**Kick-off: suspension disc insulator, 70 kN**

Line builders and utilities need a replacement disc for the insulator strings that hang conductors from towers at 33 to 110 kV. Crews change one disc at a time, so ours must link into strings already in service. Plan for 1,000,000 a year.

**It must fit**
- Spacing, bearing seat to bearing seat: 146 mm, within 4 mm. Disc diameter: 255 mm, within 2 mm.
- Coupling to IEC 60120, size 16. Ball: 31.8 to 33.3 mm across, 12.1 to 13.4 mm high, on a shank of 15.8 to 17 mm. Socket: neck slot 19.2 to 20.8 mm, entry 14.5 to 16.1 mm high, room at least 34.5 mm wide and 21.6 mm high.

**Loads**
- Nothing breaks below 70 kN of pull. Every disc is pulled to 35 kN before dispatch.
- With the insulating body broken, it still holds 56 kN.
- A disc weighs no more than 4 kg, as crews lift whole strings.

**Electrical duty**
- 11 kV a disc at 50 Hz, and 40 kV withstood in rain.
- Creepage 320 mm nominal, within 14 mm.
- No puncture below 130 kV. An overvoltage must go round the outside, not through the body.

**Service**
- Forty years outdoors in sun, frost, rain and dirt.
- A patrol on the ground must be able to see a failed disc without instruments.
- The coupling locks, so that a slack string cannot come apart. The lock stays captive when open, and a lineman works it with a 4 mm hook and a pull of 25 to 250 N.

**Cost**
Factory cost is to stay under 5 euros a disc, packed.

Materials, processes and suppliers are open.

The designer's answer:

The pull decides most of this disc. 70 kN enters at a ball below and leaves at a socket above, and somewhere between them it has to cross an insulator. Brittle insulators are weak in tension and strong in compression, so the load must reach the body as a squeeze.

**What the body is made of**

Porcelain and toughened glass can both do the electrical work. Porcelain can crack inside its cap and look sound from the ground, which fails the patrol requirement. Toughened glass cannot hide a crack: the whole disc shatters and leaves a stub. The fragments inside the cap stay wedged, and the 56 kN residual load depends on them. Soda-lime glass is also cheap and is pressed to shape in one stroke, which suits the cost aim. I choose it.

**Getting 70 kN through glass**

The simplest joint is a straight pin bonded in a smooth bore. With a bore 31 mm across and 53 mm deep above the mortar's surface, the bond would see 70,000 / (π × 31 × 53) = 13.6 MPa of shear, far more than mortar holds on smooth glass. So I use wedges. The pin ends in a cone that presses its mortar outward into a screw form of 3 mm pitch in the bore. Outside, the head has shallow grooves, and the cap has two inward lips, about 60 mm across, that press their mortar inward. The glass wall is squeezed between the two beds, and the cap is the hoop round them.

The head is about 55 mm across. In its grooves the wall is 10.4 mm thick, and the crown is 11 mm. At 130 kV that is 130 / 10.4 = 12.5 kV/mm. The closed crown also parts the two mortar beds.

**Making up 146 mm**

I measure heights from the flat back of the disc, where the cap stands. Upward there are 43 mm of bore, 11 mm of crown, 3 mm of mortar, 5 mm of iron floor and 22 mm of ball room, which puts the socket's seat at 84 mm. The ball's seat must therefore lie 62 mm below. The next cap's top then comes 54 mm below the disc's back, and the tallest rib reaches 42 mm, so they clear.

**Finding 320 mm of creepage**

A plain disc of 255 mm gives roughly 235 mm along its surface. One deep rib brings it to about 280 mm, still short of the 306 mm minimum. Two ribs, on circles of 116 and 175 mm, give about 315 mm. They hang underneath, where rain leaves part of their surface dry.

The disc itself is mostly 9 to 10 mm thick. Another 5 mm would stand more knocks, but adds π × 12.75² × 0.5 × 2.5 = 640 g and takes the disc past 4 kg.

Pressing sets the rest of the shape. The ribs taper 3.5 degrees a side, their tips are round and their roots have 5 mm blends. The grooved head needs a split mould, and the screw form needs a core that unscrews. Low pips on the tallest rib carry the hot shell. An outside works then toughens and shock-tests it; an annealed shell must never be cemented.

**Pin and cap**

The shank is 16.5 mm, or 214 mm², so it carries 70,000 / 214 = 327 MPa. Mild steel would yield. C45, quenched and tempered, yields at 430 MPa or more. Turning would start from about 100 cm³ of bar for a pin of about 32 cm³, so I forge it lying flat, parted along its axis. The ball comes out 32.6 mm across and 13 mm high, inside the standard's range with room for zinc.

The cone's end is 25 mm across, which leaves 2.9 mm of mortar to the plain bore. A larger cone would bear better but would have to pass the screw form.

The cap has undercuts inside both bell and socket. A forging would need them machined, which the cost aim rules out. Ductile iron GJS-600, sand-cast on its side with a core for each cavity, gives them as cast. The parting runs through the entry and the window opposite. Below its shoulder the bell has about 1,220 mm² at the thinnest ring, so the mean pull there is 57 MPa; I estimate up to about 120 MPa in the open socket, against a yield of 370 MPa. The socket has a 20 mm neck, a 15.3 mm entry and a room 35.5 mm wide. Cap and pin are hot-dip galvanised.

**Keeping a slack ball in**

A bolt or split pin under the ball would lock it, but a bolt can be dropped from the tower and a split pin is bent afresh at every opening. A sprung W clip, of the type in IEC 60372, does neither. Its strip stands 5.5 mm high under the ball. A ball resting on it has its top at 18.5 mm, and the entry is only 15.3 mm high, so it is blocked by 3.2 mm.

A hook in the clip's eye draws it back 26.8 mm through the window. Humps on its legs hold it at either end, and its front bends are too wide to follow. It is half-hard stainless steel 304, sheared from coil and bent on a multi-slide.

**Soft parts and mortar**

Metal must not touch glass. A cork pad lies between pin and crown, and a ring of bitumen felt between cap rim and disc. Both are die-cut, and both act as stops that set the spacing. Alumina mortar of about 90 MPa fills the two beds, which are about 3 mm thick where the wedges come closest, before the screw form takes its share. The felt, cork, mortar and strip are bought in.

**Assembly**

The cap stands mouth up and takes the cushion, then a dose of mortar. The shell is vibrated down until the disc meets the cushion. The pad goes into the bore, the pin is held on it in a jig, and mortar is vibrated in round the pin, up to a level 8 mm inside the collar. After curing in hot water each disc is pulled to 35 kN. The clip goes in last, eye first through the entry; sloping walls behind the ball room close its legs until the hooks spring out behind the window.

**Check against the brief**

- Spacing: met, 146 mm nominal against 142 to 150.
- Diameter: met, 255 mm against 253 to 257.
- Creepage: met, about 315 mm against at least 306.
- Ball and socket: met as drawn on every listed size. The tightest are the room's height, 22 mm against 21.6, and the ball's, 13 mm against 13.4. Each leaves 0.4 mm for zinc and the casting or forging tolerance together. Both tolerances have to be settled, or the room made higher and the ball lower.
- Mass: met, about 3.5 kg of the 4 allowed.
- 70 kN without breaking: the shank holds by the sum above. The bell's sum covers the straight pull only; the hoop pull from its wedging lips has to be worked out too. The whole disc is to be tested. The mortar on the cone is the weak spot. The cone stands out from the shank by 283 mm², so without friction it presses at 70,000 / 283 = 247 MPa. Friction may halve that, which is still above the mortar's 90 MPa, so it relies on being confined. How much that adds must be calculated before release; if too little, cone and bore must grow.
- 35 kN proof: to be tested on every disc. At 70 kN I expect the corner of the cap's seat to yield locally. That stays open until its bearing stress is known; if too high, the seat needs more width or a stronger iron.
- 56 kN with the glass broken: to be tested.
- 11 kV duty, 40 kV wet and 130 kV puncture: to be tested. The air path round the rim is about 200 mm, and the tests must show that an overvoltage takes it.
- Forty years outdoors: to be tested, by ageing the mortar and the zinc.
- Failure seen from the ground: met by toughened glass.
- Lock: met for a slack ball; even the lowest one allowed, 12.1 mm, is blocked by 5.5 + 12.1 - 15.3 = 2.3 mm. The clip is captive, and its 5 mm eye takes the hook. I estimate a pull of about 50 N, to be tested. The clip stays well below yield only if the whole W flexes; bending in the legs alone would bring it close, so the stress as the hooks pass the window is still to be worked out.
- Cost: not costed; parts, work and packing at 1,000,000 a year must be summed against the 5 euros. Pressed glass, an unmachined cast cap, a forged pin and die-cut pads serve it.

One more trade-off is in the cap: the iron at the window's edge thins to about 3 mm, where the bell's wall has 5 to 6 mm. That edge guides the clip and carries little of the line load, but the foundry must watch that it fills.

design.py (build123d, millimetres) builds the pieces and their assembly, and ends with product, the parts list, where each made piece names the folder of its shop programs. Its other words: bodies: what moves as one, the first standing still; joins: how the copies of a body hold; joints: a tree, each at 0 in the pose drawn; holds_by: the pair that keeps a setting, or hand, or load; stops: copies that meet at the end of a range; followers: pushed along until they touch; order: each copy with the way it comes from, and how far; show: about six seconds of the product at work; stands: false if it is held, hung or bolted down; mounted: what a wall, door or bench holds; part_of: the larger machine; in_place: wound, tied or threaded where it sits; limbs: a latch, tab or flap that bends as part of its piece; carries: the load of its use; yearly: how many are made in a year; spec: the ratings, loads, sizes and flows of such a product; tools: tool points with their payload.

FILE: design.py
"""Toughened glass cap-and-pin suspension insulator, 70 kN, with a size 16A ball and socket coupling.

Heights run along the axis, from the back of the disc toward the socket. A corner is (radius, height, blend).
"""
from math import cos, radians, sin, tan

from build123d import *


SPACING = 146  # seat to seat: class U70BL, with the long pin
FAILING_LOAD = 70000  # N, the class's rating; every unit is pulled to half of it

# Glass shell: 315 of creepage from cap to pin, for a nominal 320
DISC_R, RIM_W, RIM_Z, TROUGH_Z = 127.5, 9, -32, -23
RIBS = [(87.5, -42, -14.5, -13), (58, -33, -10.5, -10)]  # radius, tip, outer root, inner root
DISC_BACK = [(60, 0, 200), (102, -7, 100), (DISC_R, -19.5, 12)]
RIB_TIP, RIB_DRAFT, ROOT_BLEND = 6, 3.5, 5
PIPS, PIP_R = 108, 2  # on the tallest rib's crest: the hot shell stands on them
PIP_H = 0.3
COLLAR_R, COLLAR_Z, BORE_R = 24, -18, 15.5
BORE_TOP = 43
BORE_PITCH = 3  # a screw form, pressed into the bore, keys the cement; drawn plain
HEAD_R, HEAD_TOP = 27.5, 54
GROOVES, GROOVE_Z, GROOVE_PITCH, GROOVE_DEPTH = 4, 9, 7, 2

# Pin: ball to IEC 60120 size 16, with room for the zinc
BALL_Z, BALL_H, SHANK_D = -75, 13, 16.5
SEAT_R, CROWN_R, BALL_BLEND = 23, 50, 3
CONE_R, CONE_H, CONE_BLEND = 14, 18, 10  # dome and blend leave a head 25 across, 1.5 times the shank

# Pad, cushion and the level of the pin's cement
PAD_D, PAD_T, PAD_SQUEEZE = 18, 2, 0.8
CUSHION_ID, CUSHION_OD, CUSHION_T = 64, 72, 2
PIN_CEMENT_Z = -10

# Cap: socket to IEC 60120 size 16A, open toward -y
NECK_W, ROOM_D, ENTRY_H, ROOM_H = 20, 35.5, 15.3, 22
SEAT_Z = BALL_Z + BALL_H + SPACING
FLOOR_Z, CAP_TOP = SEAT_Z - ROOM_H, SEAT_Z + 8
BELL_R, SHOULDER_Z = 38, 43
BLOCK_Z, BLOCK_FOOT, BLOCK_TOP, BLOCK_SETBACK = SHOULDER_Z - 2, (62, 65), (56, 47), 4
BLOCK_CORNER, BLOCK_EDGE, BLOCK_BLEND, MOUTH_BLEND = 20, 14, 6, 1.5
BEAD_R, BEAD_Z = 40, 9
LIP_R, LIP_BLEND, BELL_BORE_R, BELL_TOP = 30, 1.8, 33, 57
WEDGES = [(LIP_R, 6, 3), (BELL_BORE_R, 17, 3), (LIP_R, 21, 3), (BELL_BORE_R, 32, 10)]  # they grip the cement
WINDOW_W, WINDOW_H = 16, 7  # for the W clip of IEC 60372
RECESS_W, WALL_Y, WALL_T = 25, 27, 3.4
RAMP_ANGLE = 35  # the recess narrows to the window and closes the clip's legs as it is pushed through

# W clip for size 16A: the strip is that of IEC 60372, the outline of its legs is not
CLIP_STOCK = "ASTM A666 type 304, half-hard: 760 MPa at yield"
STRIP_T, STRIP_W = 1.5, 5.5
CLIP_W, CLIP_L, CLIP_PLAY = 22, 49, 0.3
EYE_R, KINK_R, STRAND_GAP, HOOK_L = 3.25, 2.25, 1, 1.6
HUMP, WAIST_DEPTH, RISE_ANGLE = 1.5, 0.8, 6
LEG_ROOT, LEG_SWING = 5, 3
CLIP_Z = FLOOR_Z + CLIP_PLAY + STRIP_W / 2

TILT, TURN, LIFT = 47.3, -9, 78.7
POSE = Pos(0, 0, LIFT) * Rot(0, 180 - TILT, 0) * Rot(0, 0, TURN)


def rib(r, tip, outer, inner):
    """The corners of a tapered rib, from outside to inside."""
    half, slope = RIB_TIP / 2, tan(radians(RIB_DRAFT))
    return [(r + half + slope * (outer - tip), outer, ROOT_BLEND), (r + half, tip, half),
            (r - half, tip, half), (r - half - slope * (inner - tip), inner, ROOT_BLEND)]


def ramp(rise, radii, angle=RAMP_ANGLE):
    """The flat between two bends that step a leg aside, and the length of leg that the step takes."""
    a = radians(angle)
    flat = (rise - radii * (1 - cos(a))) / sin(a)
    return flat, radii * sin(a) + flat * cos(a)


HEAD_KEYS = [(HEAD_R - k % 2 * GROOVE_DEPTH, GROOVE_Z + k * GROOVE_PITCH / 2, 2.5) for k in range(2 * GROOVES, -1, -1)]
SHELL_BACK = [(0, HEAD_TOP, 0), (HEAD_R - 1, HEAD_TOP, 14), *HEAD_KEYS, (HEAD_R - GROOVE_DEPTH, 0, 3),
              *DISC_BACK, (DISC_R, RIM_Z, 4)]
SHELL_FACE = [(DISC_R - RIM_W, RIM_Z, 4), (DISC_R - RIM_W - 2, TROUGH_Z, ROOT_BLEND), *rib(*RIBS[0]), *rib(*RIBS[1]),
              (COLLAR_R + 5, RIBS[1][3], ROOT_BLEND), (COLLAR_R, COLLAR_Z, 6), (BORE_R + 0.5, COLLAR_Z, 2),
              (BORE_R, PIN_CEMENT_Z, 0), (BORE_R, BORE_TOP, ROOT_BLEND), (0, BORE_TOP, 0)]
BELL_OUTSIDE = [(0, CUSHION_T, 0), (CUSHION_OD / 2 + 1, CUSHION_T, LIP_BLEND), (BEAD_R - 0.2, BEAD_Z - 3, 3),
                (BEAD_R, BEAD_Z, 0), (BEAD_R - 0.2, BEAD_Z + 3, 3), (BELL_R + 0.7, BEAD_Z + 6, 4), (BELL_R, SHOULDER_Z, 12),
                (22, FLOOR_Z + 10, 0), (0, FLOOR_Z + 10, 0)]
BELL_INSIDE = [(0, 0, 0), (CUSHION_ID / 2, 0, 0), (CUSHION_ID / 2, CUSHION_T, 0), (LIP_R, CUSHION_T, LIP_BLEND),
               *WEDGES, (LIP_R, BELL_TOP, 18), (0, BELL_TOP, 0)]

STRAND_X, NOTCH_R = (STRAND_GAP + STRIP_T) / 2, KINK_R - STRIP_T / 2
KNEE_R = ((CLIP_W - STRIP_T) / 2 - STRAND_X) / 2
EYE_FLAT, EYE_RUN = ramp(EYE_R - STRAND_X, EYE_R + KINK_R)
KNEE_FLAT, KNEE_RUN = ramp((CLIP_W - WINDOW_W) / 2 + WAIST_DEPTH, KNEE_R + KINK_R)
RISE_FLAT, RISE_RUN = ramp(HUMP + WAIST_DEPTH, 2 * KINK_R, RISE_ANGLE)
# The window's inner edge bears on a ramp, this far before the waist when coupling, and past the hump when locked.
WAIST_EDGE, HUMP_EDGE = ramp(WAIST_DEPTH, NOTCH_R)[1], ramp(HUMP, NOTCH_R + STRIP_T)[1]
CATCH_FLAT = (HUMP_EDGE + WALL_T - NOTCH_R - 2 * KINK_R * sin(radians(RAMP_ANGLE))) / cos(radians(RAMP_ANGLE))
CLIP_TRAVEL = WAIST_EDGE + RISE_RUN + HUMP_EDGE
KNEE_Y = WALL_Y - CLIP_TRAVEL + WAIST_EDGE - KNEE_RUN - KNEE_R  # so far past the axis that a slack ball cannot roll off
EYE_Y = KNEE_Y + CLIP_L - STRIP_T
# Half of the W, as (bend, its middle radius, the flat after it)
CLIP_BENDS = [(-90 - RAMP_ANGLE, EYE_R, EYE_FLAT),  # eye
              (RAMP_ANGLE, KINK_R, EYE_Y - KNEE_Y - EYE_R - EYE_RUN - KNEE_R),  # neck, and the strand under the ball
              (180 + RAMP_ANGLE, KNEE_R, KNEE_FLAT),  # knee: too wide for the window
              (-RAMP_ANGLE - RISE_ANGLE, KINK_R, RISE_FLAT),  # waist: holds the clip back for coupling
              (RISE_ANGLE + RAMP_ANGLE, KINK_R, CATCH_FLAT),  # hump: holds it locked, and draws the hook against the wall
              (-RAMP_ANGLE - 90, KINK_R, HOOK_L)]  # hook


def section(corners):
    """A closed half section through blended corners."""
    with BuildSketch() as sketch:
        with BuildLine():
            FilletPolyline([c[:2] for c in corners], radius=[c[2] for c in corners], close=True)
        make_face()
    return sketch.sketch


def pin_section():
    """Half of the pin: the ball between its two spheres, the shank, and the buried cone with its domed end."""
    top, shank, seat = BORE_TOP - PAD_T + PAD_SQUEEZE, SHANK_D / 2, BALL_Z + BALL_H - SEAT_R
    with BuildSketch() as sketch:
        with Locations((0, seat)):
            Circle(SEAT_R)
        split(bisect_by=Plane.YZ)
        add(section([(0, seat, 0), (shank, seat, 0), (shank, top - CONE_H, CONE_BLEND), (CONE_R, top, 0), (0, top, 0)]))
        with Locations((0, (top + BALL_Z) / 2)):
            SlotOverall(top - BALL_Z, 2 * CROWN_R, rotation=90, mode=Mode.INTERSECT)
        corners = sketch.vertices().filter_by(lambda v: v.X > 1).sort_by(Axis.Y)
        fillet(corners[:2] + corners[-1:], BALL_BLEND)
    return sketch.sketch


def socket_section(height):
    """Half of the room for a ball under a seat of this height, with the neck above it."""
    with BuildSketch() as sketch:
        with Locations((0, FLOOR_Z + height - SEAT_R)):
            Circle(SEAT_R)
        with Locations((0, FLOOR_Z)):
            Rectangle(ROOM_D / 2, 2 * ROOM_H, align=Align.MIN, mode=Mode.INTERSECT)
            Rectangle(NECK_W / 2, 2 * ROOM_H, align=Align.MIN)
        fillet(sketch.vertices().filter_by(lambda v: v.X > 1 and v.Y < CAP_TOP), BALL_BLEND)
    return sketch.sketch


def cap_body():
    """The solid bell, with the socket's block on its shoulder."""
    with BuildPart() as body:
        with BuildSketch(Plane.XY.offset(BLOCK_Z)):
            Rectangle(*BLOCK_FOOT)
        with BuildSketch(Plane.XY.offset(CAP_TOP)), Locations((0, BLOCK_SETBACK)):
            Rectangle(*BLOCK_TOP)
        loft(ruled=True)
        fillet(body.edges().group_by(Axis.Z)[1], BLOCK_CORNER)
        block = fillet(body.edges().group_by(Axis.Z)[-1], BLOCK_EDGE)
        with BuildSketch(Plane.XZ):
            add(section(BELL_OUTSIDE))
        bell = revolve(axis=Axis.Z)
        fillet(new_edges(block, bell, combined=body.part), BLOCK_BLEND)
    return body.part


def make_cap():
    with BuildPart() as cap:
        body = add(cap_body())
        with BuildPart(mode=Mode.SUBTRACT) as socket:
            with BuildSketch(Plane.XZ):
                add(socket_section(ROOM_H))
            revolve(axis=Axis.Z)
            with BuildSketch(Plane.XZ):
                add(socket_section(ENTRY_H))
                mirror(about=Plane.YZ)
            extrude(amount=BEAD_R)
        fillet(new_edges(body, socket.part, combined=cap.part), MOUTH_BLEND)
        with BuildSketch(Plane.XY.offset(FLOOR_Z)):
            lead_in = (RECESS_W - WINDOW_W) / 2 / tan(radians(RAMP_ANGLE))
            Rectangle(RECESS_W, WALL_Y - lead_in, align=(Align.CENTER, Align.MIN))
            with Locations((0, WALL_Y - lead_in / 2)):
                Trapezoid(RECESS_W, lead_in, 90 - RAMP_ANGLE)
            Rectangle(WINDOW_W, BEAD_R, align=(Align.CENTER, Align.MIN))
        extrude(amount=WINDOW_H, mode=Mode.SUBTRACT)
        with BuildSketch(Plane.XZ):
            add(section(BELL_INSIDE))
        revolve(axis=Axis.Z, mode=Mode.SUBTRACT)
    return cap.part


def make_glass_shell():
    with BuildPart() as shell:
        with BuildSketch(Plane.XZ):
            add(section(SHELL_BACK + SHELL_FACE))
        revolve(axis=Axis.Z)
        radius, crest = RIBS[0][:2]
        with Locations((0, 0, crest - PIP_H + PIP_R)), PolarLocations(radius, PIPS):
            Sphere(PIP_R, rotation=(0, -90, 0))
    return shell.part


def make_pin():
    with BuildPart() as pin:
        with BuildSketch(Plane.XZ):
            add(pin_section())
        revolve(axis=Axis.Z)
    return pin.part


def make_cap_cement():
    with BuildPart() as cement:
        with BuildSketch(Plane.XZ):
            add(section(BELL_INSIDE))
            add(section(SHELL_BACK + [(0, RIM_Z, 0)]), mode=Mode.SUBTRACT)
        revolve(axis=Axis.Z)
    return cement.part


def make_pin_cement():
    with BuildPart() as cement:
        with BuildSketch(Plane.XZ):
            with Locations((0, PIN_CEMENT_Z)):
                Rectangle(BORE_R, BORE_TOP - PIN_CEMENT_Z, align=Align.MIN)
            add([section(SHELL_BACK + SHELL_FACE), pin_section()], mode=Mode.SUBTRACT)
            with Locations((0, BORE_TOP)):
                Rectangle(PAD_D, 3 * PAD_T, mode=Mode.SUBTRACT)
        revolve(axis=Axis.Z)
    return cement.part


def make_pin_pad():
    with BuildPart() as pad:
        with BuildSketch():
            Circle(PAD_D / 2)
        extrude(amount=PAD_T)
    return pad.part


def make_rim_cushion():
    with BuildPart() as cushion:
        with BuildSketch():
            Circle(CUSHION_OD / 2)
            Circle(CUSHION_ID / 2, mode=Mode.SUBTRACT)
        extrude(amount=CUSHION_T)
    return cushion.part


def make_w_clip():
    with BuildPart() as clip:
        with BuildLine() as path:
            end, heading = (0, EYE_Y), (1, 0)
            for angle, radius, flat in CLIP_BENDS:
                bend = JernArc(end, heading, radius, angle)
                heading = bend % 1
                end = Line(bend @ 1, bend @ 1 + heading * flat) @ 1
        with BuildSketch(Plane.YZ), Locations((EYE_Y, 0)):
            Rectangle(STRIP_T, STRIP_W)
        sweep(path=path.wire())
        mirror(about=Plane.YZ)
    return clip.part


def at(x, y, z):
    return list((POSE * Pos(x, y, z)).position)


def way(x, y, z):
    return list(Vector(at(x, y, z)) - POSE.position)


if __name__ == "__main__":
    assembly = Compound(children=[
        POSE * make_cap(),  # Cap-1
        POSE * make_rim_cushion(),  # Rim cushion-1
        POSE * make_glass_shell(),  # Glass shell-1
        POSE * make_cap_cement(),  # Cap cement-1
        POSE * Pos(0, 0, BORE_TOP - PAD_T) * make_pin_pad(),  # Pin pad-1
        POSE * make_pin(),  # Pin-1
        POSE * make_pin_cement(),  # Pin cement-1
        POSE * Pos(0, 0, CLIP_Z) * make_w_clip(),  # W clip-1
    ])

LEGS = {"left leg": -1, "right leg": 1}
TO_PIN, TO_CAP = way(0, 0, -1), way(0, 0, 1)
product = {
    "name": "Glass suspension disc insulator, 70 kN",
    "yearly": 1000000,
    "part_of": "overhead line insulator string",
    "stands": False,
    "mounted": ["Cap-1"],  # it hangs on the ball above, free to turn and rock
    "pieces": {
        # Pressed here, then toughened and shock-tested by an outside works before assembly
        "Glass shell": {"folder": "glass_shell", "material": "soda-lime glass", "finish": "#6cc7b2 clear glass"},
        "Cap": {"folder": "cap", "material": "ductile iron GJS-600", "finish": "#5c616d zinc steel"},
        "Pin": {"folder": "pin", "material": "steel C45", "finish": "#6b747d zinc steel"},
        # Both beds are alumina mortar of about 90 MPa, cured in hot water
        "Cap cement": {"folder": "cap_cement", "material": "cement", "finish": "dark grey cement"},
        "Pin cement": {"folder": "pin_cement", "material": "cement", "finish": "dark grey cement"},
        "Pin pad": {"folder": "pin_pad", "material": "cork", "finish": "cork"},
        "Rim cushion": {"folder": "rim_cushion", "material": "felt", "finish": "black felt"},
        "W clip": {"folder": "w_clip", "material": "stainless steel 304", "stock": CLIP_STOCK, "finish": "stainless steel"},
    },
    "bodies": {"insulator": ["Cap-1"], "clip": ["W clip-1"]},
    "joins": [["Rim cushion-1", "Cap-1", "glue"],
              # The mortar holds by wedging between cone, screw form, grooves and lips, not as a glue
              ["Cap cement-1", "Cap-1", "glue"], ["Cap cement-1", "Glass shell-1", "glue"],
              ["Pin cement-1", "Glass shell-1", "glue"], ["Pin cement-1", "Pin-1", "glue"]],
    "joints": [{"name": "unlock", "type": "slide", "on": "insulator", "moves": "clip", "at": at(0, WALL_Y, CLIP_Z),
                "axis": way(0, 1, 0), "range": [0, CLIP_TRAVEL], "holds_by": ["W clip-1", "Cap-1"]}],
    "limbs": [{"name": leg, "of": "W clip-1",
               "box": [[min(side * LEG_ROOT, side * CLIP_W), KNEE_Y - STRIP_T, -STRIP_W],
                       [max(side * LEG_ROOT, side * CLIP_W), EYE_Y, STRIP_W]],
               "at": at(side * LEG_ROOT, KNEE_Y, CLIP_Z), "axis": way(0, 0, side), "range": [0, LEG_SWING]}
              for leg, side in LEGS.items()],
    "followers": [{"joint": leg, "between": [leg, "Cap-1"], "toward": -1} for leg in LEGS],
    "stops": [{"joint": "unlock", "at": end, "between": ["right leg", "Cap-1"]} for end in (0, CLIP_TRAVEL)],
    # A jig centres the upturned cap by its bead, the shell by a rib and the pin by its shank.
    "order": [
        {"put": ["Cap-1"]},
        {"put": ["Rim cushion-1"], "from": TO_PIN, "travel": 20},
        {"put": ["Cap cement-1"], "in_place": "poured"},
        {"put": ["Glass shell-1"], "from": TO_PIN, "travel": 70},  # vibrated into the wet mortar, down to the cushion
        {"put": ["Pin pad-1"], "from": TO_PIN, "travel": 100},
        {"put": ["Pin-1"], "from": TO_PIN, "travel": 100},
        {"put": ["Pin cement-1"], "in_place": "poured"},  # into the open bore, while the pin holds the pad down
        {"put": ["W clip-1"], "from": way(0, -1, 0), "travel": 85},  # pushed in eye first, until its hooks spring out
    ],
    "show": [{"move": {"unlock": CLIP_TRAVEL}, "seconds": 3}, {"move": {"unlock": 0}, "seconds": 3}],
    "carries": [{"on": ["Pin-1"], "newtons": FAILING_LOAD, "way": TO_PIN}],
    "spec": {
        "mates": [["Pin-1", "ball 16", at(0, 0, BALL_Z + BALL_H), TO_CAP], ["Cap-1", "socket 16", at(0, 0, SEAT_Z), TO_CAP]],
        "swap": {"pull": way(0, 1, 0), "grip": "Glass shell-1", "release": "unlock", "live": False, "tools": True},
        "volts": 11000, "hz": 50, "ka": 20, "bil_kv": 100, "grams": 3500,
    },
}
